Visit note: online gadget brand, folding camera quadcopter

They sell to first-time flyers and want a ready-to-fly folding quadcopter with a camera, 100,000 a year. It is a cheap product, so one return eats the profit on several sales. Their worst returns are arms that fold in flight, blades broken on the first day, and batteries forced in the wrong way.

What they need:
- Folded, with its blades on, it goes into a case they already buy: 170 x 135 x 80 mm inside. It opens by hand in seconds, and the arms stay put both open and folded.
- Flying mass under 250 g, to stay in the lightest drone class.
- 0.23 h of hovering per charge. Their safety file covers one 3.7 V lithium cell and 26 W in steady flight.
- Control from 150 m. With the sticks released it holds its place, indoors too.
- The flyer tilts the camera from level to straight down, also while the drone stands on a flat floor.
- Beginners land badly: allow 15 N upward on one foot.
- The battery comes out without tools and charges outside the drone from a phone charger with a USB Type-C lead, in rooms up to 35 °C.
- An owner can change a broken blade at home without opening the body.
- At dusk the flyer must see which end is the front. The brand also wants a lively light show for its product videos.

Use is outdoors in dry weather, and indoors. It travels by parcel.

We would make it in our own plastics moulding shop, with hand assembly. Tooling allows no more than two slides in a mould and no two-colour moulding, so anything clear is a separate piece.

---

**What the brief comes down to**

I budget 155 g. A first count of the pieces comes nearer 178 g, so I size the lift for 178 g: 1.75 N, or 0.44 N a rotor. The hard cases are 15 N under one foot, a motor trying to fold its own arm, and a camera that swings just above the floor.

**Rotors that fit the case**

1. *Large rotors on folding arms.* Two fixed rotors side by side in 135 mm could be only 67 mm across. Mine sweep 124 mm. Ideal hovering power goes with 1/diameter, so small rotors would need about 1.85 times as much and the hovering time would be nearly halved.

2. *Folding blades.* With the arms folded, the front and rear motors on one side stand only 33 mm apart, so rigid 124 mm rotors would collide. Each 57 mm blade turns on its own post on the motor's bell, 5.1 mm from the axis, and a screw keeps it on. The front pairs fold forward and the rear pairs rearward. Spinning throws them out, so they need no lock. A blade of the wrong hand can tip the drone over at take-off with its rotors running, and clear marking of the spares won't stop every beginner. So the posts differ: one hand's has a 4.4 mm foot under a 3.0 mm neck, the other's is 3.7 mm thick below and 3.6 mm above. On the wrong post a blade stays 2.6 mm too high, and its screw ends 0.2 mm short of the thread.

3. *Hinges in ears, 41.5 mm from the centre line.* Hinges at 25 mm would put the folded pods' inner edges at about 16 mm, inside a body 22 mm wide on each side. From 41.5 mm they lie at 33 mm. The arm is 37.5 mm long, which leaves about 4 mm between the folded pods.

4. *A swing of 115°.* At 70° the front and rear motors would be 91 mm apart and the blade circles would cross. At 115° the pattern is 146 x 148 mm, with over 21 mm between circles.

**Lift from one cell**

5. *Direct-drive brushless motors, size 1503, 3,800 rpm/V.* A small brushed motor runs much faster, so it would need gears, and its brushes wear. Hovering takes 4.9 mN m at 6,600 rpm. At 3.4 A the motor gives 8 mN m and 8,500 rpm, for 0.71 N. Four give 2.84 N, 1.6 times the heavier weight. The voltage closes: 8,500/3,800 = 2.24 V, plus 3.4 A x 0.43 ohm = 1.46 V, makes 3.7 V.

6. *An 1,800 mAh pouch cell.* It holds 6.7 Wh. Using 90% at 26 W gives 0.23 h. A larger cell adds mass that every rotor must lift.

**Arms that stay open**

7. *A moulded post as the hinge.* A loose pin would be another piece to fit. The 4.6 mm post hangs from the ear's roof, runs through the arm into the lower plate, and has a 2 x 10 screw inside. A 15 N landing puts 15 x 37.5 = 563 N mm on the hinge, or about 68 N at each end of the 8.3 mm barrel. Next to the barrel the beam is a closed box, because an open channel twists easily.

8. *A spring finger in the arm's cover.* A separate steel spring would be four more pieces to handle. The finger clicks over half balls at 7.5 mm radius. Where their 50° flank ends, it presses with an estimated 6 N. With 17° of friction that gives 6 x tan 67° x 7.5 = 106 N mm, about 0.11 N m. The motor's reaction is 0.008 N m. The folded ball is sunk 0.45 mm, so that the finger rests in storage.

9. *Room between frame and lower shell.* Their four posts lie 135 mm apart on the diagonal, and the two mouldings shrink unequally. Each post has 0.15 mm of play all round; two posts together absorb 0.3 mm. The screws then clamp the shells where they lie.

**Feet, lights and wires**

10. *The feet are the lamps.* Hollow polypropylene cones with 0.7 mm walls carry the drone and spread the light of colour LEDs. White headlamps mark the front; blue guides line the top, flanks and tail.

11. *Wires pass beside the hinge post.* The way through the arm is 7.9 x 2.2 mm, so the motor's plug (7.5 x 1.8 mm) goes through ready-made. Close to the post, folding hardly pulls the wires.

**A camera just above the floor**

12. *The servo sits inside the camera pod.* Its output is fixed in the left bracket and a hollow pin in the right bracket is the other bearing, so no linkage is needed. Even 10 g at 13 mm needs only 1.3 mN m; the servo gives 20. The chin sweeps 18.4 mm about an axis 22 mm up, which leaves 3.6 mm. Play in the arm hinges takes 0.9 of that.

13. *Holding place.* A downward camera watches the floor and a barometer the height, since satellite navigation fails indoors.

**A battery that goes in one way**

14. *A closed case on rails.* Its lower edges are chamfered by 2 mm and the tunnel's corners are filled to match, so it does not enter upside down. Turned end for end, it stops at the tail, where the latch's lip meets its strap. A latch under the floor is freed by a thumb. The charger and its Type-C port are in the case. A linear charger would turn (5 - 3.7) V x 0.5 A = 0.65 W into heat. Next to it the case might reach about 80 °C in a 35 °C room, with hardly any margin for ABS, and could burn a hand. So the board carries a switching charger. At 90% efficiency it loses 1.85/0.9 - 1.85 = 0.21 W, which cuts the rise from 45 to about 15 °C and leaves the case at about 50 °C.

**Making**

- 31 moulded shapes; whether 100,000 sets a year carry their tools isn't shown yet.
- Shells, arms, brackets, panels and battery case: ABS, mostly with 1 mm walls and draft. Arms take two slides: wire way and tip slots.
- Light guides and lenses: PC, glued in.
- Blades: PA6, in two hands.
- Blade screws: headed steel, rolled thread, nickel plated, with a dry nylon patch, because liquid lockers crack ABS.
- Boards: etched and reflowed FR4. Foams: die-cut.
- Bought: motors in two hands, servo, cameras, video module, cell, connectors, switch, 12 motor screws, and 41 tapping screws, 36 of them one size.

**Assembly**

1. Close the camera round its servo, add the left bracket, and screw both brackets under the lower shell.
2. Fit the video module and downward camera; screw on the belly cover.
3. Build each arm: the motor of its hand, then the foot with cone and lamp board, hooked in and screwed.
4. Lay the frame on its back, set the arms on its posts, add the lower shell and drive the hinge and ear screws.
5. Fit the nose with its headlamps, then the flight board and canopy lamp boards; plug in.
6. Glue the light guides and panels into the canopy, add the button, and screw the canopy on from below; then fit the blades by their hand.
7. Weld the battery case and slide it in. A short hover before packing shows up any motor on the wrong arm.

For service, the blades come off from above with one small screwdriver. With the battery out, four screws from below release the canopy.

**Check against the brief**

| Target | Verdict |
|---|---|
| Case 170 x 135 x 80 mm | Met: about 153 x 121 x 72 with blades laid together |
| Arms stay open and folded | By calculation about 3 N at the motor open, 1.3 N folded; to be tested, as is opening in seconds |
| Under 250 g | Met: 155 g budgeted, about 178 g estimated |
| 0.23 h, 26 W, one 3.7 V cell | One cell: met. Time and power calculated with no reserve; to be tested. The motors take about 23 W; with lamps, servo and electronics at their full 1.25 A the sum is about 27.5 W, a miss, so the lamps must be dimmed in flight |
| 150 m; holds its place | To be tested, with a handset that isn't in the model yet |
| Camera level to straight down on the floor | Met: 2.7 mm left with hinge play |
| 15 N on one foot | Estimated to near yield at 20 N; to be tested |
| Battery without tools, Type-C | Met |
| Charging at 35 °C | To be tested before release: next to the switching charger the case is calculated to reach about 50 °C, and the cell must stay below about 45 °C, or the charging current must come down |
| Blade changed at home | Met: one screw, from above |
| Blades not broken on the first day | Not shown: a struck blade can swing back on its post, but the stress at its root must be worked out and crashes tried |
| Front visible at dusk | White lamps in front; to be tested, together with the light show |
| Two slides, no two-colour moulding | Met |
| Cheap | Not costed: pieces, tools and hand assembly must be priced before release |

Weak spots that stay open:
- A sideways knock of about 6 N on a foot may bring the ear near yield; it needs a rib or a thicker wall.
- The folded hold of 1.3 N is only some ten times an arm's weight, so the parcel's tray must hold the arms.
- A finger left open for weeks will creep. With its preload all gone it would hold about 0.05 N m, as when folded, against the motor's 0.008. If an aged finger holds less, it must be thicker.
- Charging takes 1.8 Ah / 0.5 A, about 4 h with its tail.
- Top thrust falls as the cell empties, so the controller must land the drone in time; at what voltage is to be worked out.

design.py (build123d, millimetres) builds the pieces and their assembly, and ends with product, the parts list, where each made piece names the folder of its shop programs. Its other words: bodies: what moves as one, the first standing still; joins: how the copies of a body hold; joints: a tree, each at 0 in the pose drawn; after: joints that move first; holds_by: the pair that keeps a setting, or hand, or load; stops: copies that meet at the end of a range; followers: pushed along until they touch; cables: drawn only; order: each copy with the way it comes from, and how far; show: about six seconds of the product at work; comes_out: pulls right out; limbs: a latch, tab or flap that bends as part of its piece; yearly: how many are made in a year; spec: the ratings, loads, sizes and flows of such a product; drives: what moves each axis; balances: it walks, flies, swims or balances. Part 1 of 3:

FILE: design.py
"""The nose points to -y; +x is its left side."""

import math
from functools import cache

from build123d import *


# Mouldings and their screws
WALL, DRAFT, RIB = 1.0, 0.7, 1.0
TAP_D, PILOT_D, CLEAR_D, BOSS_D, HEAD_ROOM_D = 1.7, 1.35, 1.9, 3.8, 3.6
LEAD_IN, PLAY, LAND = 0.3, 0.1, 0.4  # PLAY is the clearance on each side of a moulded fit
SEAM_PLAY, SEAM_CLEAR_D = 0.15, 2.1  # frame and lower shell shrink unequally: clearance on each side of their posts and pegs, and their screws' holes

# Levels of the body
BELLY_Z, FLOOR_Z, FLOOR_T = 16.2, 21.3, 1.0
PLATE_Z, SEAM_Z, RIM_Z = 36.8, 38.2, 52.0
DECK_Z = SEAM_Z + WALL

# Plan of the body and crown of the canopy
FLANK = [(-76, 28.3, 11.8), (-59, 28.4, 12.7), (-42, 28.2, 13.3), (-25, 25.3, 13.6), (-8, 22.3, 14.2),
         (9, 21.2, 14.9), (26, 21.7, 15.3), (43, 22.1, 15.4), (60, 20.4, 15.0), (70, 19.0, 14.6)]  # y, half width at the rim, at the crease
NOSE_EDGE = [(28.3, -65.9), (17.3, -70.3), (11, -74.3)]
TAIL_Y, TAIL_CORNER = 61.0, (3.8, 7)
CROWN_Y, CROWN_Z, CROWN_ALONG_R, CROWN_ACROSS_R = -13, 61.0, 430, 90
RIM_LIP, SHOULDER_BULGE = 0.7, 0.35
LIPS_Y, LIP_L, LIP_H = (-60, -6, 22, 45), 6.0, 1.6  # the canopy's lips, which enter the frame
TAIL_FACET = [(0, 58.3, 55.2), (0, 61, 52.9), (10, 61, 52.9)]
CHEEK_FACETS = [[(11.9, -73.8, 55.3), (19.5, -61.6, 54.1), (28.3, -62, 52.7)],
                [(11.9, -73.8, 55.3), (19.5, -61.6, 54.1), (17.9, -59.9, 56.3)],
                [(19.5, -61.6, 54.1), (28.5, -56.5, 52.7), (17.9, -59.9, 56.3)]]
SCOOP_Z = 53.2
SCOOP_FACETS = [[(20, -45, SCOOP_Z), (30, -45, SCOOP_Z), (20, -20, SCOOP_Z)],
                [(20.2, -44.8, SCOOP_Z), (21.4, -22, SCOOP_Z), (17.8, -44, 57.2)],
                [(20.2, -44.8, SCOOP_Z), (23.7, -51.5, 55), (17.8, -44, 57.2)],
                [(22.5, -46.2, SCOOP_Z), (27.6, -41, SCOOP_Z), (23.7, -51.5, 55)],
                [(21.4, -22, SCOOP_Z), (22.9, -14, SCOOP_Z), (19.5, -21.7, 56.7)]]

# Panels and light guides; outlines are left halves, on the sloping floor of their seats
SEAT_BEVEL, SEAT_LEDGE, GUIDE_T = 25, 1.6, 1.4
FRONT_SEAT = Plane((0, -75, 54.7), x_dir=(1, 0, 0), z_dir=(0, -math.sin(math.radians(4.5)), math.cos(math.radians(4.5))))
FRONT_POCKET = [(5, -3), (8.3, 36.9), (5.8, 39.8)]
FRONT_PANEL = [(4.3, -1), (6.4, 35.2), (4.1, 38)]
FRONT_PANEL_RIDGE = [(-2, 1.0), (28, 1.7), (40, 0.9)]  # along, thickness
FRONT_PEGS, FRONT_WINDOW = [(0, 6), (0, 33)], (6.0, 21.0, 19.5)  # width, length and place of the guide's window under the panel
TOP_SEAT = Plane((0, 0, 57.8), x_dir=(1, 0, 0), z_dir=(0, math.sin(math.radians(3)), math.cos(math.radians(3))))
TOP_POCKET = [(4.6, -15.3), (7.3, -13), (7.5, -7.4), (12.3, -2.8), (12.7, 26.4), (8.4, 23)]
TOP_PANEL = [(4.4, -15.7), (5.4, -14.2), (5.6, -6.4), (10.2, -1.8), (10.5, 24.6), (8.3, 23.3)]
TOP_PANEL_RIDGE = [(-16, 1.9), (26, 0.9)]
TOP_PEGS, TOP_WINDOWS = [(0, -11), (0, 19)], [(7.0, 8.0, 0, -4), (5.0, 8.0, -5, 18), (5.0, 8.0, 5, 18)]  # width, length, x, y
PEG_D, PANEL_BEVEL = 2.0, 20
SIDE_GUIDE = [(20.4, -44.6), (26.6, -38.6), (26.6, -37.4), (23.3, -18.5), (22.1, -18.5), (21.6, -22)]
SIDE_GUIDE_RIDGE = [(20.8, -43.8), (23.2, -39), (23.3, -38), (23.3, -19.2), (22.1, -19.2), (21.8, -23)]
SIDE_GUIDE_H, SIDE_SLOT = 2.0, [(22, -40), (24.6, -38), (23.5, -27), (22.3, -27)]
TAIL_GUIDE = [(20.2, 36.2), (15.5, 32.2), (9.1, 36.5), (9.4, 57.4), (15.6, 58.8), (16.4, 57.4), (12.9, 55), (12.9, 38), (15.9, 34.6), (20.2, 38)]
TAIL_FLANGE = [(17, 32.2), (15.5, 30.8), (7.6, 35.8), (7.9, 57), (11.5, 57), (11.5, 37.4), (15.5, 33.6)]
TAIL_GUIDE_SUNK = 0.5
BUTTON_Y, BUTTON_D, BUTTON_TOP_Z, BUTTON_TILT, BUTTON_TRAVEL = 7.3, 9.6, 60.3, 4.4, 0.25
BUTTON_FLOAT, BUTTON_KEY = 0.5, 1.2  # room over its flange, so that no stack of tolerances holds the switch down

# Nose bezel: sections (y, z) of its face at four places across
BEZEL_T, RETURN_T = 1.4, 1.1
BEZEL_FACE = {
    11.0: [(-75.7, 55.65), (-79.5, 49.2), (-79.3, 48.4), (-78.3, 47.6), (-78.3, 44.4), (-79, 43.4), (-78.8, 41.6), (-76, PLATE_Z)],
    17.3: [(-71.7, 54.4), (-73.9, 51.7), (-74, 51.2), (-73.8, 50.7), (-74.7, 46.4), (-76, 42), (-75.9, 41.2), (-74.4, PLATE_Z)],
    27.0: [(-67.8, 52.9), (-68.6, 51.9), (-68.7, 51.4), (-68.5, 51), (-68.9, 45.2), (-69.6, 41.4), (-69.6, 40.6), (-68.8, PLATE_Z)],
    28.3: [(-67.3, 52.7), (-67.4, 51.9), (-67.4, 51.4), (-67.4, 51), (-67.4, 45.2), (-67.4, 41.4), (-67.4, 40.6), (-67.4, PLATE_Z)]}
HEADLAMP = [(12.2, 48.6), (17, 50.5), (24.8, 50.7), (26.6, 45.8), (25.6, 45.2), (17.6, 46.6)]  # x, z
HEADLAMP_FLANGE = [(11.4, 47.8), (11.4, 49.2), (17, 51.5), (23.5, 51.7), (23.5, 44.6), (17.6, 45.6)]
INTAKE = [(17.9, 40.4), (26, 40.2), (25.6, 38.6), (19.4, 38.8)]
CHIN_EDGE = [(28.3, -65.9), (27.1, -65.9), (27, -67.3), (17.3, -72.9), (11, -74.5)]
BULKHEAD_Y, SILL_Z, HEAD_SCREW_X, HEAD_SCREW_Z = -65.8, 40.6, 7, 47.0
BEZEL_SCREWS, BEZEL_TAB_Z, BEZEL_TAB = [(-11.5, -70), (11.5, -70)], 42.0, (4.4, 1.2)  # width and thickness of the tabs that they hold

# Ears and arm hinges; the rear ones have +y, the front ones -y
HINGE_X, HINGE_Y, FOLDED, SWING = 41.5, 53.5, 8, 115
EAR_ROOF_Z, EAR_TOP_Z, EAR_BAND_H, EAR_BEVEL = 48.0, 49.3, 1.6, 30
EAR = {-1: [(24, 54.6), (38.7, 62.7), (43.4, 62.7), (47.2, 58.5), (50.3, 54.5), (47.7, 47), (22, 25)],
       1: [(17, 51.2), (40.4, 65), (44.6, 65), (47, 60), (50.8, 53.4), (48.4, 47), (19, 24.2)]}
EAR_BANDS = {-1: [[(26, 55.4), (38.8, 62.4), (43.2, 62.4), (46.2, 59), (26, 44.8)], [(26, 43), (47.2, 57.8), (50, 54.4), (47.4, 48.4), (26, 30.4)]],
             1: [[(25.5, 43.5), (47.2, 59), (50.4, 53.4), (48.1, 47.2), (26.5, 30.4)]]}
EAR_ROOT_X = {-1: 28.6, 1: 21.8}
EAR_PLATE_TIP = [(45, 60.6), (47.2, 59.9), (49.2, 59.6), (50, 57.6), (48.8, 55), (50, 52.6), (47.4, 46.4)]
EAR_HOLE, EAR_HOLE_D = (24.4, 33.4), 2.2
EAR_HOLLOW = {-1: [(25.8, 24), (28.5, 41), (28.5, 70)], 1: [(22.2, 20), (22.2, 70)]}  # its side toward the body
POST_D, POST_DRAFT, POST_SHOULDER_D, POST_PAD_T = 4.6, 0.5, 7.0, 1.1  # the hinge post runs through the arm, from the ear's roof into its plate
HINGE_SCREW_D, HINGE_SCREW_L, HINGE_PILOT_D, HINGE_CLEAR_D = 2.0, 10, 1.6, 2.4  # the clearance hole is ISO 273 medium
OPEN_STOP_R, FOLDED_STOP_R, STOP_D, STOP_PEG = {-1: 2.4, 1: 5.4}, 12.3, 4.2, (1.9, 3.0)  # pillars along the arm; diameter and height of a peg
STRUT_Y, STRUT_TOP_Z = 50.2, 50.2  # a wall across the frame joins each pair of ears, and rises at its ends to their roofs
DETENT_R, DETENT_D = 7.5, 3.0  # the half ball on each ear's plate
DETENT_PRELOAD, DETENT_DEPTH, DETENT_FLANK = 0.45, 0.85, 50  # of the finger that clicks over it; the hinge's play takes 0.15 of the bend

# Arm, about its hinge, pointing to +y
ARM_LENGTH, ARM_W, ARM_Z0, ARM_Z1, ARM_CHAMFER = 37.5, 10.4, 39.5, 47.5, 1.0
POD = [(0, 14.3), (6, 13), (10.7, 9.4), (13.2, 3), (13.4, -4), (11.9, -11), (8.8, -15.7), (4.5, -17.2), (0, -17.5)]  # about the motor
POD_Z0, POD_TOP_Z, POD_SLOPE, POD_EDGE, POD_DRAFT = 34.0, 48.3, 3.5, 0.5, 1.2
CUP_D, CUP_BORE, CUP_TOP_Z, CUP_CHAMFER, CUP_BAND = 22.8, 20.4, 57.7, (0.5, 1.4), (0.15, 1.5)  # across and down
POD_SLOT_W, POD_SLOTS_Z = 11.0, [(39.8, 42.2), (43.2, 45.2)]
COVER_T, COVER_PAD_T, COVER_SCREW, COLLAR_D, COLLAR_H = 1.1, 1.8, (6.0, -13.2), 24.3, 3.0
ARM_WALL_Z, BARREL_TOP_Z = ARM_Z0 + 0.5, ARM_Z1 + 0.3  # the beam's walls pass over the detent; a ring lengthens the upper bearing
BARREL_Y, BOX_Y, BOX_Z = 5.4, 17.0, 42.7  # ends of the solid barrel and of the beam's closed box, and the box's underside
WIRE_WAY, WIRE_WAY_Z, NOTCH_Y = (7.9, 2.2), 44.8, -2.2  # the way through both takes the motor's plug; it ends in a notch of the barrel
FINGER_W, FINGER_TIP_Y, FINGER_T, FINGER_BELLY, RISER_T = 7.8, 5.9, (1.0, 2.5), 0.4, 2.8  # thickness at tip and root
HOOK_W, HOOK_T, HOOK_BARB, HOOK_BARB_T = 5.0, 1.2, 1.0, 1.8
CONE_TOP_D, CONE_FOOT_D, CONE_FOOT_R, CONE_WALL = 21.0, 9.6, 1.5, 0.7
CONE_FLANGE_D, CONE_FLANGE_T, FOOT_BOARD_D, FOOT_BOARD_BORE = 23.8, 1.0, 22.8, 10.0
FOOT_BOARD_KEY = (3.9, 14.0)  # width and reach of its tongue between the cover's gussets
CONE_FLANGE_Z = POD_Z0 + COLLAR_H
LAMP_BOARD_T = 0.6
FOOT_BOARD_Z = CONE_FLANGE_Z + CONE_FLANGE_T

# Outrunner motor 1503, about its mounting face
MOTOR_Z, MOTOR_H, BELL_D, BELL_Z0, BELL_TOP_T = 53.2, 11.6, 19.0, 3.6, 2.2
MOUNT_R, MOUNT_M, BASE_D, BASE_T = 5.0, 1.6, 16.0, 2.8
STATOR_D, STATOR_Z0, STATOR_H, SLOTS, MAGNETS, AIR_GAP, MAGNET_T = 15.0, 4.6, 3.0, 12, 14, 0.25, 1.1
SHAFT_D, BEARING_D, BEARING_H, TUBE_D = 2.0, 5.0, 2.5, 6.2  # ball bearing MR52
BEARING_Z = (0.9, 6.3)
LEAD_SLOT = (8.0, 2.4, -7.4)  # width, length, place in the cup's floor; it passes the motor's plug
FLANGE_HEAD = (4.5, 0.35)  # of the motor's screws
TOOTH_W, SHOE_T, YOKE_D, MAGNET_R = 1.0, 0.5, 8.0, STATOR_D / 2 + AIR_GAP
CLIP_Z, CLIP_T, CLIP_GROOVE_D = BEARING_Z[0] - 0.45, 0.4, 1.5  # DIN 6799

# Blade, about its pivot, pointing to +x: distance, leading edge (y, z), trailing edge (y, z), thickness
BLADE = [(1.6, -2.3, 3.8, 2.3, 2.9, 1.4), (5.5, -3.9, 5.2, 3.9, 2.0, 1.3), (11, -5.5, 6.3, 6.3, 0.4, 1.2), (17, -6, 6.2, 7.8, -0.6, 1.1),
         (24, -5.9, 5.3, 8.7, -1, 1.0), (33, -5.4, 3.9, 8.5, -0.9, 0.9), (42, -4.5, 2.8, 7, -0.6, 0.8), (50, -3.5, 2.1, 4.6, -0.1, 0.75),
         (57, -2.5, 1.6, 1.6, 0.6, 0.7)]
BLADE_CAMBER, BLADE_EDGE, BLADE_SWING = 0.04, 0.5, {1: 222, -1: 227}  # the outer and the inner blade swing until they meet their twin
PIVOT_R, TOE_IN, HUB_D, HUB_H, HUB_WAIST_Z = 5.1, 3.1, 6.3, 6.4, 3.0
PIVOT_L, PIVOT_HEAD_D, PIVOT_HEAD_H, PIVOT_M, PIVOT_THREAD_L = 5.3, 4.6, 1.1, 2.0, 2.5
PIVOT_POST, PIVOT_STEP = {1: (4.4, 3.0), -1: (3.7, 3.6)}, 2.6  # diameters under and over the step; on the wrong post a blade stays too high for its screw to catch
CROSS_L, CROSS_W, CROSS_DEPTH, THREAD_RELIEF, TAPPED_DEPTH = 2.0, 0.5, 0.7, 0.4, 2.8

# Camera pod: rings (y, half width, bottom, top, corner radius)
TILT_Y, TILT_Z, TILT = -60.5, 22.0, 90  # the chin sweeps R18.4 and stays 3.6 over the soles; the hinges' play takes 0.9 of that
POD_FRONT = [(TILT_Y, 11.5, 7.0, 35.6, 2.4), (-68, 11.3, 7.2, 35.4, 2.4), (-73.4, 10.4, 8.5, 35.0, 2.4)]
POD_BACK = [(TILT_Y, 11.5, 7.0, 35.6, 2.4), (TILT_Y + 1, 11.5, 7.0, 35.6, 2.4), (-53, 11.2, 7.8, 34.0, 2.4)]
FACE_FACETS = [[(0, -73.3, 21), (0, -72, 35), (5, -73.3, 21)], [(0, -73.3, 21), (0, -72.8, 8), (5, -73.3, 21)]]
WINDOW_Y, WINDOW_T, WINDOW_W, WINDOWS_Z = -70.6, 1.1, 16.8, [(9.7, 20.2), (23, 33.6)]
LENS_Z, LENS_D, DUMMY_Z, DUMMY_D, RING_W, RING_H = 28.8, 6.4, 13.8, 4.6, 0.95, 1.0
CAMERA_BODY = (8.5, 4.5)  # side, depth
POD_SCREWS, POD_SPIGOT = [(-7, 29.6), (7, 29.6), (-8.3, 11.6)], 0.8  # x, z; their bosses enter the back so far
SERVO_X, SERVO_T, SERVO_Z, SERVO_NOSE_X, SPLINE_D, SPLINE_END_X = (-5.5, 9.2), 8.2, (10.1, 26.1), 10.2, 2.9, 14.6
FRONT_ROOM_Y, BACK_Y, SERVO_RIBS_X = WINDOW_Y + WINDOW_T, POD_BACK[-1][0], (-3, 6.5)
LEAD_WINDOW = (-7.8, 20.0, 3.4, 7.2)  # x, z, width, height
CHEEK_X0, CHEEK_X1, CHEEK_R, CHEEK_CAPS = 11.8, 15.8, 6.0, [(8.6, 0.7), (5.6, 1.4)]  # caps: diameter, height
CHEEK_ARM = [(TILT_Y + 1, 17.5), (-42, 15.6), (-40.1, 20), (-40.1, PLATE_Z), (-59.5, PLATE_Z), (-59.5, TILT_Z)]
DRUM_SCREW_X, DRUM_SCREW_D, DRUM_SCREW_L, DRUM_PILOT_D, NOTCH_W = 13.3, 1.4, 3, 1.1, 3.2
TRUNNION_D, TRUNNION_X, SPLINE_FLATS = 4.9, 10.4, 2.4
CHEEK_SCREWS = [(13.8, -56.3), (13.8, -43.4)]

# Battery tunnel, belly and battery
TUB_TOP = [(23, -40), (24.6, -34), (21.4, -8), (20.4, 9), (20.2, 54), (17, TAIL_Y - 0.3)]
TUB_BOTTOM = [(17, -39), (18.6, -33), (18.5, -8), (18.4, 9), (18.3, 54.5), (16.9, TAIL_Y - 0.7)]
PACK_W, PACK_Y0, PACK_Y1, PACK_Z0, PACK_Z1, PACK_PLAY = 31.0, -11.0, 64.0, FLOOR_Z + FLOOR_T, SEAM_Z - 0.3, 0.3
PACK_T, LID_T, PACK_KEY, PACK_NOSE = 1.0, 0.9, 2.0, 1.0  # its wall and lid, the chamfer of its lower edges, which lets it in one way up, and that of its nose
CELL_W, CELL_L, CELL_T, CELL_Y0, PAD_T = 28.0, 58.0, 11.4, 2.5, 1.0
CHARGER_SIZE, CHARGER_Y, CHARGER_Z, CHARGER_T, CHARGE_LAMP = (26.0, 11.2), -4.2, 24.4, 0.8, (-10.5, -7.8)
CHARGE_WINDOW_D, CHARGE_WINDOW_Z = 2.5, 26.9  # in the pack's front wall, before the lamp
CHARGER_PADS = {"cell": 2.8, "thermistor": 0, "ground": -2.8}  # x
CHARGER_PADS_Y, USB = -0.4, (8.94, 6.8, 3.2)  # USB Type-C receptacle
DOCK_Z, DOCK_W, DOCK_H, DOCK_L, BLADE_L, DOCK_LEAD_IN = 31.0, 13.0, 5.0, 5.0, 4.5, 0.6
SOCKET_L, SOCKET_FLANGE, PAD_SIZE, FOAM_CORNER_R = 6.0, 1.0, (20.0, 20.0), 2.0
CONTACTS_X, CONTACT = (-4.2, -1.4, 1.4, 4.2), (0.6, 3.0)
LATCH_W, LATCH_ROOT_Y, LATCH_END_Y, LATCH_Z, LATCH_T, LATCH_POST = 8.0, 40.0, 66.0, 18.8, (1.7, 1.2), 2.2  # thickness at root and tip
LATCH_BARB_Y, LATCH_BARB_H, LATCH_RAMP, STRAP_T = 57.0, 1.1, 22, 1.2
BELLY, BELLY_T = [(13, -37.5), (15.8, -34), (15.8, 18), (12, 23)], 1.0
BELLY_SLOPE, BELLY_SCREWS = 12, [(-9, -32.3), (9, -32.3), (0, 18)]
FLOW_Y, FLOW_BODY, FLOW_LENS_D = 8.5, (6.5, 3.2), 4.0
WIFI_Y, WIFI_SIZE, CARD_W = -15.0, (24.0, 25.0, 0.8), 12.0  # the card is a microSD, 11 wide
FLEX_SOCKETS, FLEX_SOCKET, FLEX_PLUG = {-1: -2.5, 1: -7}, (8.0, 3.4, 1.2), (6.5, 5.0, 0.3)  # x at the module's front and rear edge; twelve ways at 0.5
FLOOR_WINDOWS = [(10, 6, 0, -34.1), (24, 5, 0, -22.5), (7, 16, 0, -15), (8, 24, -8.8, 8), (8, 24, 8.8, 8), (4, 12, -9.5, 42.5), (4, 12, 9.5, 42.5)]  # width, length, x, y
CAMERA_WAY_Y, POCKET_DEPTH, PLATE_POCKETS = -44.0, 0.3, [(22, 12, 0, -57.8), (46, 4, 0, -61.8), (17, 6, 0, -69.8)]  # width, length, x, y

# Boards and what carries them
BOARD_W, BOARD_L, BOARD_T, BOARD_Z, BOARD_HOLE_D = 37.0, 84.0, 0.8, 42.6, 2.2
BOARD_SCREWS = [(x, y) for x in (-15.3, 15.3) for y in (-9, 9)]
BOARD_RESTS = [(x, y) for x in (-16, 16) for y in (-32.5, 34)]
BOARD_TOP_Z, BOARD_CORNER_R = BOARD_Z + BOARD_T, 1.5
DECK_Y0, DECK_WINDOWS = -34.0, [(-21.5, 41, 18), (0, 26, 29), (0, 37, 12), (24, 37, 15.2), (32.2, 28.5, 31.6), (56, 23, 6)]  # y, width, length
ARM_SOCKET_X, ARM_SOCKET_Y, ARM_SOCKET, ARM_PITCH = 12.7, 38.1, (9.7, 6.0, 2.0), 1.5  # Molex Pico-Lock, three poles
FOOT_SOCKET_X, FOOT_SOCKET_Y, FOOT_SOCKET, FOOT_PLUG, FOOT_PITCH = 3.7, 38.4, (5.4, 4.5, 1.0), (4.4, 3.5, 0.7), 1.2  # Molex Pico-EZmate, three poles
SIGNAL_SOCKETS = {"video": (0, -24.3, 4), "servo": (-9.9, -14.3, 3), "front lamp": (9.3, -14.3, 2), "head lamp": (15.2, -14.3, 2),
                  "tail lamp": (15.2, 14.8, 2)}  # JST SH: x, y, poles
SIGNAL_SOCKET = (2.9, 4.2)  # depth, height
PLUG_GRIP, PLUG_GRIP_H = 0.04, 1.6  # a plug's interference, and the height of its grip
SWITCH_H, BAROMETER_Y, BAROMETER_FOAM, BAROMETER_WINDOW = 5.0, 15.2, (9.0, 8.0, 2.0), 4.0
STRIP_SIZE, STRIP_SCREW_X, STRIPS_Y = (24.0, 7.0), 5.2, (-STRUT_Y, STRUT_Y)
STRIP_PADS, FOOT_PADS, AERIAL_PAD = (1.4, 1.6), (2.6, 7.6), (-16.5, 1.6)  # where wires are soldered
HEAD_BOARD_SIZE, LAMP_PLUS = (46.0, 7.0), -1  # the lamps' plus lies on the right, in their sockets and on their boards
TOWERS = [(20, -54.5, PLATE_Z), (15, 52, SEAM_Z)]  # x, y, foot
TOWER_D, TOWER_TOP_Z, CANOPY_PILOTS = 5.6, 47.6, (6.7, 5.8)


def both_sides(half):
    """A whole outline from its left half."""
    return [*half, *((-x, y) for x, y in reversed(half) if x)]


def corner(points, side=1, end=1):
    """Points of one corner of the body, taken to another."""
    return [(side * x, end * y) for x, y in points]


def polar(centre, radius, bearing):
    """The point at a bearing, clockwise from +y."""
    return centre[0] + radius * math.sin(math.radians(bearing)), centre[1] + radius * math.cos(math.radians(bearing))


def rectangle(width, length, x=0.0, y=0.0):
    return [(x + i * width / 2, y + j * length / 2) for i, j in ((-1, -1), (1, -1), (1, 1), (-1, 1))]


def lean(height, angle=DRAFT):
    return abs(height) * math.tan(math.radians(angle))


def inset(points, by):
    """An outline with every side moved inward."""
    turn = math.copysign(1, sum(a[0] * b[1] - b[0] * a[1] for a, b in zip(points, points[1:] + points[:1])))
    moved = []
    for before, here, after in zip(points[-1:] + points[:-1], points, points[1:] + points[:1]):
        m, n = (Vector(a[1] - b[1], b[0] - a[0]).normalized() * turn for a, b in ((before, here), (here, after)))
        step = (m + n) * (by / (1 + m.dot(n)))
        moved.append((here[0] + step.X, here[1] + step.Y))
    return moved


def ring(points, z, radius=0.0):
    wire = Wire.make_polygon([(x, y, z) for x, y in points])
    return Face(wire).fillet_2d(radius, wire.vertices()).outer_wire() if radius else wire


def drafted(points, z0, z1, angle=DRAFT, radius=0.0):
    """An outline raised from z0 to z1, narrowing on the way."""
    if not angle:
        return Solid.extrude(Face(ring(points, z0, radius)), (0, 0, z1 - z0))
    shrink = lean(z1 - z0, angle)
    return Solid.make_loft([ring(points, z0, radius), ring(inset(points, shrink), z1, radius and radius - shrink)], ruled=True)


def bevelled(points, z0, z1, angle):
    """An outline with a short upright land at z0, for the gate, that narrows from there to z1."""
    land = z0 + math.copysign(LAND, z1 - z0)
    return Solid.make_loft([ring(points, z0), ring(points, land), ring(inset(points, lean(z1 - land, angle)), z1)], ruled=True)


def turned(profile, x=0.0, y=0.0):
    """A profile (radius, z) revolved about the upright through x, y."""
    return Pos(x, y) * Solid.revolve(Face(Wire.make_polygon([(r, 0, z) for r, z in profile])), 360, Axis.Z)


def peg(diameter, z0, z1, x=0.0, y=0.0, angle=DRAFT):
    """A round post of that diameter at z0, narrowing toward z1."""
    return turned([(0, z0), (diameter / 2, z0), (diameter / 2 - lean(z1 - z0, angle), z1), (0, z1)], x, y)


def pilot(z0, z1, x=0.0, y=0.0, diameter=PILOT_D):
    """The hole for a tapping screw that enters at z0, with its lead-in."""
    r, way = diameter / 2, math.copysign(1, z1 - z0)
    return turned([(0, z0), (r + LEAD_IN, z0), (r, z0 + way * LEAD_IN), (r - lean(z1 - z0), z1), (0, z1)], x, y)


def spigot(diameter, z0, z1, x=0.0, y=0.0):
    """A round post from z0, with a lead-in at its end."""
    r = diameter / 2 - lean(z1 - z0)
    return turned([(0, z0), (diameter / 2, z0), (r, z1 - math.copysign(LEAD_IN, z1 - z0)), (r - LEAD_IN, z1), (0, z1)], x, y)


def faceted(facets, inside, grow=0.0):
    """The convex body round the point inside, bounded by planes of three points each and grown outward."""
    body = Solid.make_box(240, 240, 240, Plane(Vector(inside) - Vector(120, 120, 120)))
    for a, b, c in (map(Vector, facet) for facet in facets):
        normal = (b - a).cross(c - a).normalized()
        normal *= math.copysign(1, normal.dot(Vector(inside) - a))
        body = body.split(Plane(a - normal * grow, z_dir=normal), Keep.TOP)
    return body


def pair(shape):
    """A feature of the left side and its twin on the right."""
    return [shape, shape.mirror(Plane.YZ)]


FRONT_VIEW = Plane((0, 0, 0), x_dir=(1, 0, 0), z_dir=(0, -1, 0))  # sketch x, z; its height is -y
SIDE_VIEW = Plane.YZ  # sketch y, z; its height is x


# ---------------------------------------------------------------- skin of the body

def flank_line(z, by=0.0):
    return Edge.make_spline([(w - by, y, z) for y, w, _ in FLANK])


def body_plan(z, by=0.0, nose=NOSE_EDGE):
    """The body's outline, moved inward along flanks and tail."""
    flank = flank_line(z, by).split(Plane((0, nose[0][1], 0), z_dir=(0, 1, 0))).split(Plane((0, TAIL_Y - TAIL_CORNER[1] - by / 3, 0), z_dir=(0, -1, 0)))
    front, back = sorted((flank @ 0, flank @ 1), key=lambda p: p.Y)
    ends = [both_sides([(front.X, front.Y), *nose[1:]]), both_sides([(back.X, back.Y), (back.X - TAIL_CORNER[0] + by / 3, TAIL_Y - by)])]
    lines = [Edge.make_line((*a, z), (*b, z)) for end in ends for a, b in zip(end, end[1:])]
    return Wire([*pair(flank), *lines])


def body_block(z0, z1, by=0.0, angle=0.0, nose=NOSE_EDGE):
    if not angle:
        return Solid.extrude(Face(body_plan(z0, by, nose)), (0, 0, z1 - z0))
    shrink = lean(z1 - z0, angle)
    return Solid.make_loft([body_plan(z0, by, nose), body_plan(z1, by + shrink, [(x, y + shrink) for x, y in nose])], ruled=True)


def crown_z(x, y):
    across = CROWN_ALONG_R - CROWN_ACROSS_R + math.sqrt(CROWN_ACROSS_R ** 2 - x ** 2)
    return CROWN_Z - CROWN_ALONG_R + math.sqrt(across ** 2 - (y - CROWN_Y) ** 2)


def crown(depth):
    """All that lies under the doubly curved roof."""
    with BuildPart() as roof:
        with BuildSketch(Plane.XZ.offset(-CROWN_Y)):
            with BuildLine():
                foot = CROWN_Z - CROWN_ACROSS_R + math.sqrt((CROWN_ACROSS_R - depth) ** 2 - 40 ** 2)
                ThreePointArc((-40, foot), (0, CROWN_Z - depth), (40, foot))
                Polyline((40, foot), (40, 30), (-40, 30), (-40, foot))
            make_face()
        axis = Axis((0, CROWN_Y, CROWN_Z - CROWN_ALONG_R), (1, 0, 0))
        revolve(axis=axis, revolution_arc=26)
    return roof.solid().rotate(axis, -13)


def shoulders(depth):
    """All that lies between the two slopes that fall from the creases to the rim."""
    sections = []
    for y, rim, crease in FLANK:
        low, high = Vector(rim, y, RIM_Z + RIM_LIP), Vector(crease, y, max(crown_z(crease, y), RIM_Z + 2))
        run = high - low
        out = Vector(run.Z, 0, -run.X).normalized()
        arc = Edge.make_three_point_arc(*(low + run * t + out * (4 * SHOULDER_BULGE * t * (1 - t) - depth) for t in (-0.25, 0.5, 1.5)))
        foot, head = arc @ 0, arc @ 1
        closing = [head, (head.X, y, 70), (-head.X, y, 70), (-head.X, y, head.Z)], [foot, (foot.X, y, 45), (-foot.X, y, 45), (-foot.X, y, foot.Z)]
        sections.append(Wire([*pair(arc), *(Edge.make_line(a, b) for line in closing for a, b in zip(line, line[1:]))]))
    return Solid.make_loft(sections)


def seat(plane, half, depth):
    """The bevelled seat of a light guide, grown by depth."""
    grow = depth * math.tan(math.radians(45 - SEAT_BEVEL / 2))
    return plane * drafted(inset(both_sides(half), -grow), -depth, 4, -SEAT_BEVEL)


@cache
def canopy_skin(depth=0.0):
    """The canopy as one solid; with a depth, the surface that far inside it, open below and at the nose."""
    nose = [(x, y - depth) for x, y in NOSE_EDGE]
    with BuildPart() as skin:
        add(body_block(RIM_Z - depth, CROWN_Z + 2, depth, nose=nose))
        add(crown(depth), mode=Mode.INTERSECT)
        add(shoulders(depth), mode=Mode.INTERSECT)
        add(faceted([TAIL_FACET], (0, 70, 70), depth), mode=Mode.SUBTRACT)
        add(pair(faceted(CHEEK_FACETS, (25, -68, 58), depth)), mode=Mode.SUBTRACT)
        add(pair(faceted(SCOOP_FACETS, (26, -35, 58), depth)), mode=Mode.SUBTRACT)
        add([seat(FRONT_SEAT, FRONT_POCKET, depth), seat(TOP_SEAT, TOP_POCKET, depth)], mode=Mode.SUBTRACT)
    return skin.solid()


def bezel_mask(front=0.0, back=BEZEL_T, margin=0.0):
    """The bezel's faceted face, between two depths behind it; the margin carries it on past its edges."""
    stations = [(x, face) for x, face in BEZEL_FACE.items()]
    if margin:
        stations.append((stations[-1][0] + margin, stations[-1][1]))
    sections = []
    for x, face in [(-x, face) for x, face in reversed(stations)] + stations:
        if margin:
            face = [(face[0][0], face[0][1] + margin), *face, (face[-1][0], face[-1][1] - margin)]
        sections.append(Wire.make_polygon([(x, y + front, z) for y, z in face] + [(x, y + back, z) for y, z in reversed(face)]))
    return Solid.make_loft(sections, ruled=True)


# ---------------------------------------------------------------- canopy and its lights

def plan_of(plane, points):
    """An outline on a sloping seat, seen from above."""
    return [tuple(plane.from_local_coords(p))[:2] for p in points]


def rim_lip(spot, along):
    """A lip under the canopy's rim, with a lead-in, where the outline passes that spot with the inside on its left."""
    place = Plane((spot.X, spot.Y, RIM_Z), x_dir=Vector(0, 0, 1).cross(along), z_dir=along).offset(-LIP_L / 2)
    face, back = WALL + 2 * PLAY, WALL + 2 * PLAY + RIB
    root = place * drafted([(WALL / 2, 0), (back, 0), (back + PLAY, 4), (WALL / 2, 4)], 0, LIP_L, 0)
    tongue = place * drafted([(face, 0), (face, 2 * LEAD_IN - LIP_H), (face + LEAD_IN, -LIP_H), (back, -LIP_H), (back, 0)], 0, LIP_L, 0)
    return (root & canopy_skin(WALL / 2)).fuse(tongue)


def make_canopy():
    with BuildPart() as canopy:
        add(canopy_skin())
        add(canopy_skin(WALL), mode=Mode.SUBTRACT)
        for (x, y, _), depth in zip(TOWERS, CANOPY_PILOTS):  # screw bosses
            boss = peg(BOSS_D, TOWER_TOP_Z, CROWN_Z, x, y, -DRAFT) & canopy_skin(WALL / 2).fuse(peg(2 * BOSS_D, TOWER_TOP_Z - 1, RIM_Z, x, y, 0))
            add(pair(boss.solid()))
            add(pair(pilot(TOWER_TOP_Z, TOWER_TOP_Z + depth, x, y)), mode=Mode.SUBTRACT)
        for y in LIPS_Y:
            ahead = flank_line(RIM_Z).split(Plane((0, y, 0), z_dir=(0, 1, 0)))
            add(pair(rim_lip(ahead @ 0, ahead % 0)))
        add(rim_lip(Vector(0, TAIL_Y), Vector(-1, 0)))
        front = [(FRONT_POCKET[0][0] + 0.4, 2), *FRONT_POCKET[1:]]
        top = [*TOP_POCKET[:4], (TOP_POCKET[4][0], TOP_POCKET[5][1])]
        for plane, half in ((FRONT_SEAT, front), (TOP_SEAT, top)):  # light comes up through the seats' floors
            add(drafted(plan_of(plane, inset(both_sides(half), SEAT_LEDGE)), RIM_Z, CROWN_Z + 1, 0), mode=Mode.SUBTRACT)
        for window in (SIDE_SLOT, TAIL_GUIDE):
            add(pair(drafted(window, RIM_Z - 1, CROWN_Z, 0)), mode=Mode.SUBTRACT)
    return canopy.part


def guide_plate(pocket):
    return bevelled(inset(both_sides(pocket), PLAY - lean(GUIDE_T - LAND, SEAT_BEVEL)), GUIDE_T, 0, SEAT_BEVEL)


def make_front_guide():
    with BuildPart() as guide:
        add(guide_plate(FRONT_POCKET))
        split(bisect_by=Plane.XZ.offset(-0.9), keep=Keep.BOTTOM)  # ends behind the bezel
        with Locations(*((x, y, GUIDE_T) for x, y in FRONT_PEGS)):
            Hole(PEG_D / 2 + PLAY)
        with BuildSketch():
            with Locations((0, FRONT_WINDOW[2])):
                RectangleRounded(*FRONT_WINDOW[:2], 1)
        extrude(amount=GUIDE_T, mode=Mode.SUBTRACT)
    return guide.part


def make_top_guide():
    with BuildPart() as guide:
        add(guide_plate(TOP_POCKET))
        with Locations(*((x, y, GUIDE_T) for x, y in TOP_PEGS)):
            Hole(PEG_D / 2 + PLAY)
        with BuildSketch():  # windows under the panel, and the button's hole with a notch for its key
            for width, length, x, y in TOP_WINDOWS:
                with Locations((x, y)):
                    RectangleRounded(width, length, 1)
            with Locations((0, BUTTON_Y)):
                Circle(BUTTON_D / 2 + 0.4)
                Rectangle(BUTTON_KEY + 0.5, BUTTON_D / 2 + 1.6, align=(Align.CENTER, Align.MIN))
        extrude(amount=GUIDE_T, mode=Mode.SUBTRACT)
    return guide.part


def panel(half, ridge, pegs):
    """A bevelled panel that lies on its light guide."""
    with BuildPart() as plate:
        add(bevelled(both_sides(half), 0, 2.4, PANEL_BEVEL))
        with BuildSketch(SIDE_VIEW):
            Polygon((ridge[-1][0], -1), *reversed(ridge), (ridge[0][0], -1), align=None)
        extrude(amount=15, both=True, mode=Mode.INTERSECT)
        for x, y in pegs:
            add(turned([(0, 0), (PEG_D / 2, 0), (PEG_D / 2, -GUIDE_T), (PEG_D / 2 - LEAD_IN, -GUIDE_T - LEAD_IN), (0, -GUIDE_T - LEAD_IN)], x, y))
    return plate.part


def make_front_panel():
    return panel(FRONT_PANEL, FRONT_PANEL_RIDGE, FRONT_PEGS)


def make_top_panel():
    with BuildPart() as top:
        add(panel(TOP_PANEL, TOP_PANEL_RIDGE, TOP_PEGS))
        with Locations((0, BUTTON_Y, 3)):
            Hole(BUTTON_D / 2 + 0.4)
    return top.part


BUTTON_FLANGE_Z = TOP_SEAT.origin.Z - lean(BUTTON_Y + BUTTON_D / 2 + 1.2, 3) - BUTTON_FLOAT
SWITCH_TOP_Z = BOARD_TOP_Z + SWITCH_H


def make_power_button():
    r, flange = BUTTON_D / 2, BUTTON_FLANGE_Z
    face = Plane((0, 0, BUTTON_TOP_Z), x_dir=(1, 0, 0), z_dir=(0, math.sin(math.radians(BUTTON_TILT)), math.cos(math.radians(BUTTON_TILT))))
    with BuildPart() as button:
        add(turned([(0, BUTTON_TOP_Z + 1), (r - 0.06, BUTTON_TOP_Z + 1), (r, flange), (r + 1.2, flange), (r + 1.2, flange - 1.2), (r - 1.1, flange - 1.2),
                    (r - 1.2, BUTTON_TOP_Z - 1.7), (1.3, BUTTON_TOP_Z - 1.7), (1.1, SWITCH_TOP_Z), (0, SWITCH_TOP_Z)]))
        split(bisect_by=face, keep=Keep.BOTTOM)
        add(drafted(rectangle(BUTTON_KEY, 1.5, 0, r + 0.35), flange - 0.1, flange + GUIDE_T, 0))  # key
        with BuildSketch(face):  # ring and bar that a finger feels
            Circle(3.3)
            Circle(2.7, mode=Mode.SUBTRACT)
            with Locations((0, -2.8)):
                Rectangle(2.4, 3, mode=Mode.SUBTRACT)
            with Locations((0, -1.7)):
                Rectangle(0.6, 3.4)
        extrude(amount=-0.25, mode=Mode.SUBTRACT)
    return button.part


def make_left_side_guide():
    with BuildPart() as guide:
        add(Solid.make_loft([ring(SIDE_GUIDE, SCOOP_Z), ring(SIDE_GUIDE, SCOOP_Z + 0.5), ring(SIDE_GUIDE_RIDGE, SCOOP_Z + SIDE_GUIDE_H)], ruled=True))
        add(drafted(inset(SIDE_SLOT, PLAY), SCOOP_Z, SCOOP_Z - WALL, 0))  # tongue
    return guide.part


def make_right_side_guide():
    with BuildPart() as guide:
        mirror(make_left_side_guide(), Plane.YZ)
    return guide.part


@cache
def make_left_tail_guide():
    strip = drafted(inset(TAIL_GUIDE, PLAY), RIM_Z + 0.1, CROWN_Z, 0)
    with BuildPart() as guide:
        add(drafted(TAIL_FLANGE, RIM_Z + 0.1, CROWN_Z, 0))
        add(roof_skin(WALL + 0.02), mode=Mode.INTERSECT)
        add(strip & roof_skin(TAIL_GUIDE_SUNK))
        add(roof_skin(2 * WALL + 0.1), mode=Mode.SUBTRACT)
    return guide.part


@cache
def roof_skin(depth):
    """The canopy's surface at the tail, that far inside it."""
    return (crown(depth) & shoulders(depth)).solid() - faceted([TAIL_FACET], (0, 70, 70), depth)


def make_right_tail_guide():
    with BuildPart() as guide:
        mirror(make_left_tail_guide(), Plane.YZ)
    return guide.part


# ---------------------------------------------------------------- nose

HEAD_BOARD_Y = BULKHEAD_Y - LAMP_BOARD_T


def bezel_holes():
    """Through the tabs, with a level seat underneath."""
    r, low, high = BOSS_D / 2 + PLAY, BEZEL_TAB_Z, BEZEL_TAB_Z + BEZEL_TAB[1]
    return [turned([(0, low - 1), (r, low - 1), (r, low), (CLEAR_D / 2, low), (CLEAR_D / 2, high + 0.5), (0, high + 0.5)], x, y) for x, y in BEZEL_SCREWS]


def make_nose_bezel():
    with BuildPart() as bezel:
        add(bezel_mask())
        x, y = NOSE_EDGE[0]
        return_wall = FRONT_VIEW * drafted(rectangle(2 * RETURN_T, 2 * (RIM_Z - PLAY - PLATE_Z), x, PLATE_Z), -y + PLAY / 2, 85, 0)
        add(pair((return_wall & bezel_mask(BEZEL_T / 2, 20)).solid()))
        for window in (HEADLAMP, INTAKE):
            add(pair(FRONT_VIEW * drafted(window, 60, 85, 0)), mode=Mode.SUBTRACT)
        for x in (-HEAD_SCREW_X, HEAD_SCREW_X):  # bosses of the headlamp board
            add(FRONT_VIEW * peg(BOSS_D, -HEAD_BOARD_Y, 85, x, HEAD_SCREW_Z, -DRAFT) & bezel_mask(BEZEL_T / 2, 20))
            add(FRONT_VIEW * pilot(-HEAD_BOARD_Y, -HEAD_BOARD_Y + 8, x, HEAD_SCREW_Z), mode=Mode.SUBTRACT)
        width, thickness = BEZEL_TAB
        for x, y in BEZEL_SCREWS:  # tabs, screwed to the lower shell from above
            tab = FRONT_VIEW * drafted(rectangle(width, thickness, x, BEZEL_TAB_Z + thickness / 2), -y - width / 2, 85, -DRAFT)
            add(tab & bezel_mask(BEZEL_T / 2, 20))
        add(bezel_holes(), mode=Mode.SUBTRACT)
    return bezel.part


@cache
def make_left_headlamp():
    with BuildPart() as lens:
        add(FRONT_VIEW * drafted(inset(HEADLAMP, PLAY), 60, 85, 0))
        add(bezel_mask(0.1, BEZEL_T + 5), mode=Mode.INTERSECT)
        flange = FRONT_VIEW * drafted(HEADLAMP_FLANGE, 60, 85, 0)
        add(flange & bezel_mask(BEZEL_T + 0.02, BEZEL_T + 4))
        add(bezel_mask(2 * BEZEL_T + 0.3, BEZEL_T + 8), mode=Mode.SUBTRACT)
    return lens.part


def make_right_headlamp():
    with BuildPart() as lens:
        mirror(make_left_headlamp(), Plane.YZ)
    return lens.part


# ---------------------------------------------------------------- frame and lower shell

HINGE = (HINGE_X, HINGE_Y)


def at_hinge(radius, swing, aside=0.0):
    """A point on the rear left arm, swung so far from folded; aside is toward the side that leads in opening."""
    return polar(polar(HINGE, radius, 180 - FOLDED - swing), aside, 90 - FOLDED - swing)


STOP_ASIDE = ARM_W / 2 + lean(ARM_Z0 - SEAM_Z + 1) + 0.02
EAR_SCREWS = {end: at_hinge(r, SWING, STOP_ASIDE + BOSS_D / 2 - 2 * PLAY) for end, r in OPEN_STOP_R.items()}
FOLDED_STOP = at_hinge(FOLDED_STOP_R, 0, 2 * PLAY - STOP_ASIDE - STOP_D / 2)


def ear_mouth(end):
    """What the arm sweeps in a left ear; its two sides are the stops."""
    mouth = [at_hinge(0, 0, -STOP_ASIDE), at_hinge(20, 0, -STOP_ASIDE), at_hinge(30, SWING / 2), at_hinge(20, SWING, STOP_ASIDE), at_hinge(0, SWING, STOP_ASIDE)]
    return drafted(corner(mouth, 1, end), SEAM_Z - 1, EAR_ROOF_Z)


def ear_room(end):
    """The hollow of a left ear, open to the body and at its mouth."""
    inner = inset(EAR[end], WALL)
    flank, side = EAR_ROOT_X[end], EAR_HOLLOW[end]
    outboard = drafted(corner([*side, (70, side[-1][1]), (70, side[0][1])], 1, end), SEAM_Z - 1, EAR_ROOF_Z + 1)
    hollow = drafted(corner(inner, 1, end), SEAM_Z - 1, EAR_ROOF_Z) & outboard
    door = drafted(corner([(flank - 4, 38), (flank + 3, 38), (flank + 3, 49), (flank - 4, 49)], 1, end), SEAM_Z - 1, EAR_ROOF_Z - 0.5, 3)
    return hollow.solid().fuse(door, ear_mouth(end))


def ear_stops(end):
    """The pillars behind the stops of a left ear. The open one is screwed to the plate, the folded one stands on a peg of it."""
    (x, y), top = EAR_SCREWS[end], EAR_ROOF_Z + 0.1
    screw, folded = corner([(x, y), FOLDED_STOP], 1, end)
    wedge = [(x, y), at_hinge(OPEN_STOP_R[end], SWING, ARM_W / 2 - 1), at_hinge(12, SWING, ARM_W / 2 - 1), (x, y + 6)]
    with BuildPart() as stops:
        add(drafted(corner(wedge, 1, end), SEAM_Z, top, -DRAFT))
        add(peg(BOSS_D, SEAM_Z, top, *screw, -DRAFT))
        add(peg(STOP_D, SEAM_Z, top, *folded, -DRAFT))
        add(drafted(corner(inset(EAR[end], WALL / 2), 1, end), SEAM_Z - 1, top + 1), mode=Mode.INTERSECT)
        add(ear_mouth(end), mode=Mode.SUBTRACT)
    return stops.solids(), [pilot(SEAM_Z, EAR_ROOF_Z - 1.5, *screw), pilot(SEAM_Z, EAR_TOP_Z, *folded, STOP_PEG[0] + 2 * SEAM_PLAY)]


def tower(x, y, foot):
    """A hollow post whose screw draws the canopy down, and the hollow in it."""
    post = peg(TOWER_D, TOWER_TOP_Z, foot + WALL / 2, x, y, -DRAFT)
    r = HEAD_ROOM_D / 2
    return post, turned([(0, foot - 1), (r + lean(TOWER_TOP_Z - foot), foot - 1), (r, TOWER_TOP_Z - 1.2), (SEAM_CLEAR_D / 2, TOWER_TOP_Z - 1.2),
                         (SEAM_CLEAR_D / 2, TOWER_TOP_Z + 1), (0, TOWER_TOP_Z + 1)], x, y)


def post_d(z):
    return POST_D + 2 * lean(z - SEAM_Z, POST_DRAFT)


def hinge_post(x, y):
    """The post on which an arm turns, and the hole for the screw that runs up inside it."""
    r, shoulder, top = POST_D / 2, POST_SHOULDER_D / 2, EAR_ROOF_Z + 0.1
    post = turned([(0, SEAM_Z), (r - LEAD_IN, SEAM_Z), (r, SEAM_Z + LEAD_IN), (post_d(BARREL_TOP_Z) / 2, BARREL_TOP_Z), (shoulder, BARREL_TOP_Z), (shoulder, top), (0, top)], x, y)
    return post, pilot(SEAM_Z, PLATE_Z + HINGE_SCREW_L + 0.8, x, y, HINGE_PILOT_D)


def left_ear(end):
    with BuildPart() as ear:
        add(drafted(corner(EAR[end], 1, end), SEAM_Z, EAR_TOP_Z))
        for band in EAR_BANDS[end]:
            add(drafted(corner(inset(band, 0.1), 1, end), EAR_TOP_Z, EAR_TOP_Z + EAR_BAND_H, EAR_BEVEL))
        if end > 0:
            add(pilot(EAR_TOP_Z, EAR_ROOF_Z - 1, *EAR_HOLE, EAR_HOLE_D), mode=Mode.SUBTRACT)
    return ear.solid()

def band_rooms(end):
    """Hollows under the raised bands of a left ear, round the roots of its post and stops."""
    flank = 24 if end > 0 else 30
    outboard = drafted(corner(rectangle(40, 80, flank + 20, 40), 1, end), EAR_ROOF_Z - 1, RIM_Z, 0)
    roots = [peg(d, EAR_ROOF_Z - 1, RIM_Z, x, end * y, -15) for d, (x, y) in ((POST_SHOULDER_D + 0.4, HINGE), (STOP_D + 0.4, FOLDED_STOP), (BOSS_D + 4, EAR_SCREWS[end]))]
    rooms = [drafted(corner(inset(band, 1.2), 1, end), EAR_ROOF_Z - 0.2, EAR_TOP_Z + EAR_BAND_H - WALL, 15) & outboard for band in EAR_BANDS[end]]
    return [(room.solid() - roots).solids().sort_by(SortBy.VOLUME)[-1] for room in rooms]


FRAME_NOSE = [(x, BULKHEAD_Y - lean(HEAD_SCREW_Z - 2 - SEAM_Z)) for x in (NOSE_EDGE[0][0], 10)]


def make_frame():
    with BuildPart() as frame:
        add(body_block(SEAM_Z, RIM_Z, -lean(RIM_Z - SEAM_Z) + 0.15, DRAFT, FRAME_NOSE))
        for end in (-1, 1):
            add(pair(left_ear(end)))
        inner_nose = [(x, y + WALL + 0.2) for x, y in FRAME_NOSE]
        tub = Solid.make_loft([body_plan(SEAM_Z - 1, WALL + 0.3, [(x, y + 0.25) for x, y in inner_nose]), body_plan(RIM_Z + 1, WALL + 0.1, inner_nose)], ruled=True)
        add(tub - drafted(rectangle(80, 120, 0, DECK_Y0 + 60), SEAM_Z - 2, DECK_Z, 0), mode=Mode.SUBTRACT)
        for end in (-1, 1):
            add([room for left in (ear_room(end), *band_rooms(end)) for room in pair(left)], mode=Mode.SUBTRACT)
            (post, screw_hole), (pillars, holes) = hinge_post(HINGE_X, end * HINGE_Y), ear_stops(end)
            add([both for left in (post, *pillars) for both in pair(left)])
            add([both for left in (screw_hole, *holes) for both in pair(left)], mode=Mode.SUBTRACT)
        with BuildSketch(Plane.XY.offset(SEAM_Z)):  # windows in the deck for air, leads and the battery's plug
            for y, width, length in DECK_WINDOWS:
                with Locations((0, y)):
                    RectangleRounded(width, length, 2)
        extrude(amount=WALL, mode=Mode.SUBTRACT)
        for end, y in zip((-1, 1), STRIPS_Y):  # the struts, which also carry the lamp boards on a boss and a peg
            reach = EAR_ROOT_X[end] - 0.9
            outline = both_sides([(reach, SEAM_Z), (reach, STRUT_TOP_Z), (reach - 1, STRUT_TOP_Z), (reach - 3.4, TOWER_TOP_Z)])
            add(drafted(rectangle(2 * reach, RIB - 0.1, 0, y), STRUT_TOP_Z, SEAM_Z, -DRAFT) & FRONT_VIEW * drafted(outline, -y - 2, -y + 2, 0))
            add([peg(BOSS_D, TOWER_TOP_Z, SEAM_Z, STRIP_SCREW_X, y, -DRAFT), spigot(PEG_D + 2 * lean(TOWER_TOP_Z - SEAM_Z), SEAM_Z, TOWER_TOP_Z + 1.2, -STRIP_SCREW_X, y)])
            add(pilot(TOWER_TOP_Z, TOWER_TOP_Z - 7, STRIP_SCREW_X, y), mode=Mode.SUBTRACT)
        for x, y in BOARD_SCREWS:
            add(peg(BOSS_D, BOARD_Z, DECK_Z - 0.1, x, y, -DRAFT))
            add(pilot(BOARD_Z, BOARD_Z - 6, x, y), mode=Mode.SUBTRACT)
        add([peg(PEG_D, BOARD_Z, DECK_Z - 0.1, x, y, -DRAFT) for x, y in BOARD_RESTS])
        post, hollow = tower(*TOWERS[1])
        add(pair(post))
        add(pair(hollow), mode=Mode.SUBTRACT)
        with BuildSketch(FRONT_VIEW.offset(-BULKHEAD_Y - 2)):  # behind the headlamp board the front wall is only a sill
            with Locations((0, SILL_Z)):
                Trapezoid(HEAD_BOARD_SIZE[0] + 3, RIM_Z - SILL_Z + 1, 90 - 2 * DRAFT, rotation=180, align=(Align.CENTER, Align.MAX))
        extrude(amount=4, mode=Mode.SUBTRACT)
    return frame.part


def tub_body(depth=0.0):
    """The battery tunnel under the plate; with a depth, its room."""
    top, bottom = inset(both_sides(TUB_TOP), 1.15 * depth), inset(both_sides(TUB_BOTTOM), depth)
    rings = [ring(bottom, FLOOR_Z + depth * FLOOR_T / WALL), ring(top, PLATE_Z)]
    return Solid.make_loft(rings + [ring(inset(top, -0.05), SEAM_Z + 1)] * bool(depth), ruled=True)


def detent_ball(sunk, x, y):
    """A half ball on the plate, sunk so far into it."""
    with BuildPart() as ball:
        with Locations((x, y, SEAM_Z - sunk)):
            Sphere(DETENT_D / 2)
        split(bisect_by=Plane.XY.offset(SEAM_Z - 0.1))
    return ball.solid()


def left_ear_plate(end):
    """The lower plate of an ear, with the socket of the hinge post, the folded stop's peg and the balls of both detents."""
    outline = [*EAR[end][:3], *EAR_PLATE_TIP, EAR[end][-1]]
    hinge, screw, stop, opened, folded = corner([HINGE, EAR_SCREWS[end], FOLDED_STOP, at_hinge(DETENT_R, SWING), at_hinge(DETENT_R, 0)], 1, end)
    socket, top = POST_D / 2 + SEAM_PLAY, SEAM_Z + POST_PAD_T  # finger and thrust lift the arm off the pad, against the post's shoulder
    with BuildPart() as plate:
        add(drafted(corner(outline, 1, end), PLATE_Z, SEAM_Z, 0))
        add(turned([(socket, SEAM_Z), (ARM_W / 2 - 1, SEAM_Z), (ARM_W / 2 - 1, top), (socket + LEAD_IN, top), (socket, top - LEAD_IN)], *hinge))
        add(spigot(STOP_PEG[0], SEAM_Z, SEAM_Z + STOP_PEG[1], *stop))
        add([detent_ball(0, *opened), detent_ball(DETENT_PRELOAD, *folded)])  # folded, the finger rests and doesn't creep
        add([peg(HINGE_CLEAR_D, PLATE_Z, SEAM_Z, *hinge, 0), peg(SEAM_CLEAR_D, PLATE_Z, SEAM_Z, *screw, 0)], mode=Mode.SUBTRACT)
    return plate.solid()


TUNNEL_X, RAIL_FOOT_X = PACK_W / 2 + PACK_PLAY, PACK_W / 2 + PACK_PLAY - PACK_KEY - PLAY / 2
RAIL_Z = PACK_Z0 + TUNNEL_X - RAIL_FOOT_X
DOCK_Y = PACK_Y0 - 0.2 - DOCK_L / 2
STRAP_Y, STRAP_Z = LATCH_BARB_Y + 2 * PLAY, LATCH_Z - PLAY


def pack_door():
    """The flared opening in the tail. Its lower corners are filled, so a pack that is upside down doesn't enter."""
    def section(y, flare):
        half = [(RAIL_FOOT_X + flare / 2, PACK_Z0 - 1.5 * flare), (TUNNEL_X + flare, RAIL_Z - flare), (TUNNEL_X + flare + 0.2, SEAM_Z + 1)]
        return FRONT_VIEW * ring(both_sides(half), -y)

    return Solid.make_loft([section(TAIL_Y - 3, 0), section(TAIL_Y - 1.5, 0), section(TAIL_Y + 0.5, 0.8)], ruled=True)


def latch_slot():
    """The slot in the floor along which the pack's latch runs, over the strap that it catches."""
    start = LATCH_ROOT_Y - LATCH_POST - 1
    return drafted(rectangle(LATCH_W + 2 * PACK_PLAY, TAIL_Y + 1 - start, 0, (TAIL_Y + 1 + start) / 2), STRAP_Z, PACK_Z0 + 1, -DRAFT)


def plate_pockets():
    return [drafted(rectangle(*pocket), SEAM_Z - POCKET_DEPTH, SEAM_Z + 0.1, -30) for pocket in PLATE_POCKETS]


def bezel_pilots():
    return [pilot(BEZEL_TAB_Z, PLATE_Z + 0.9, x, y) for x, y in BEZEL_SCREWS]
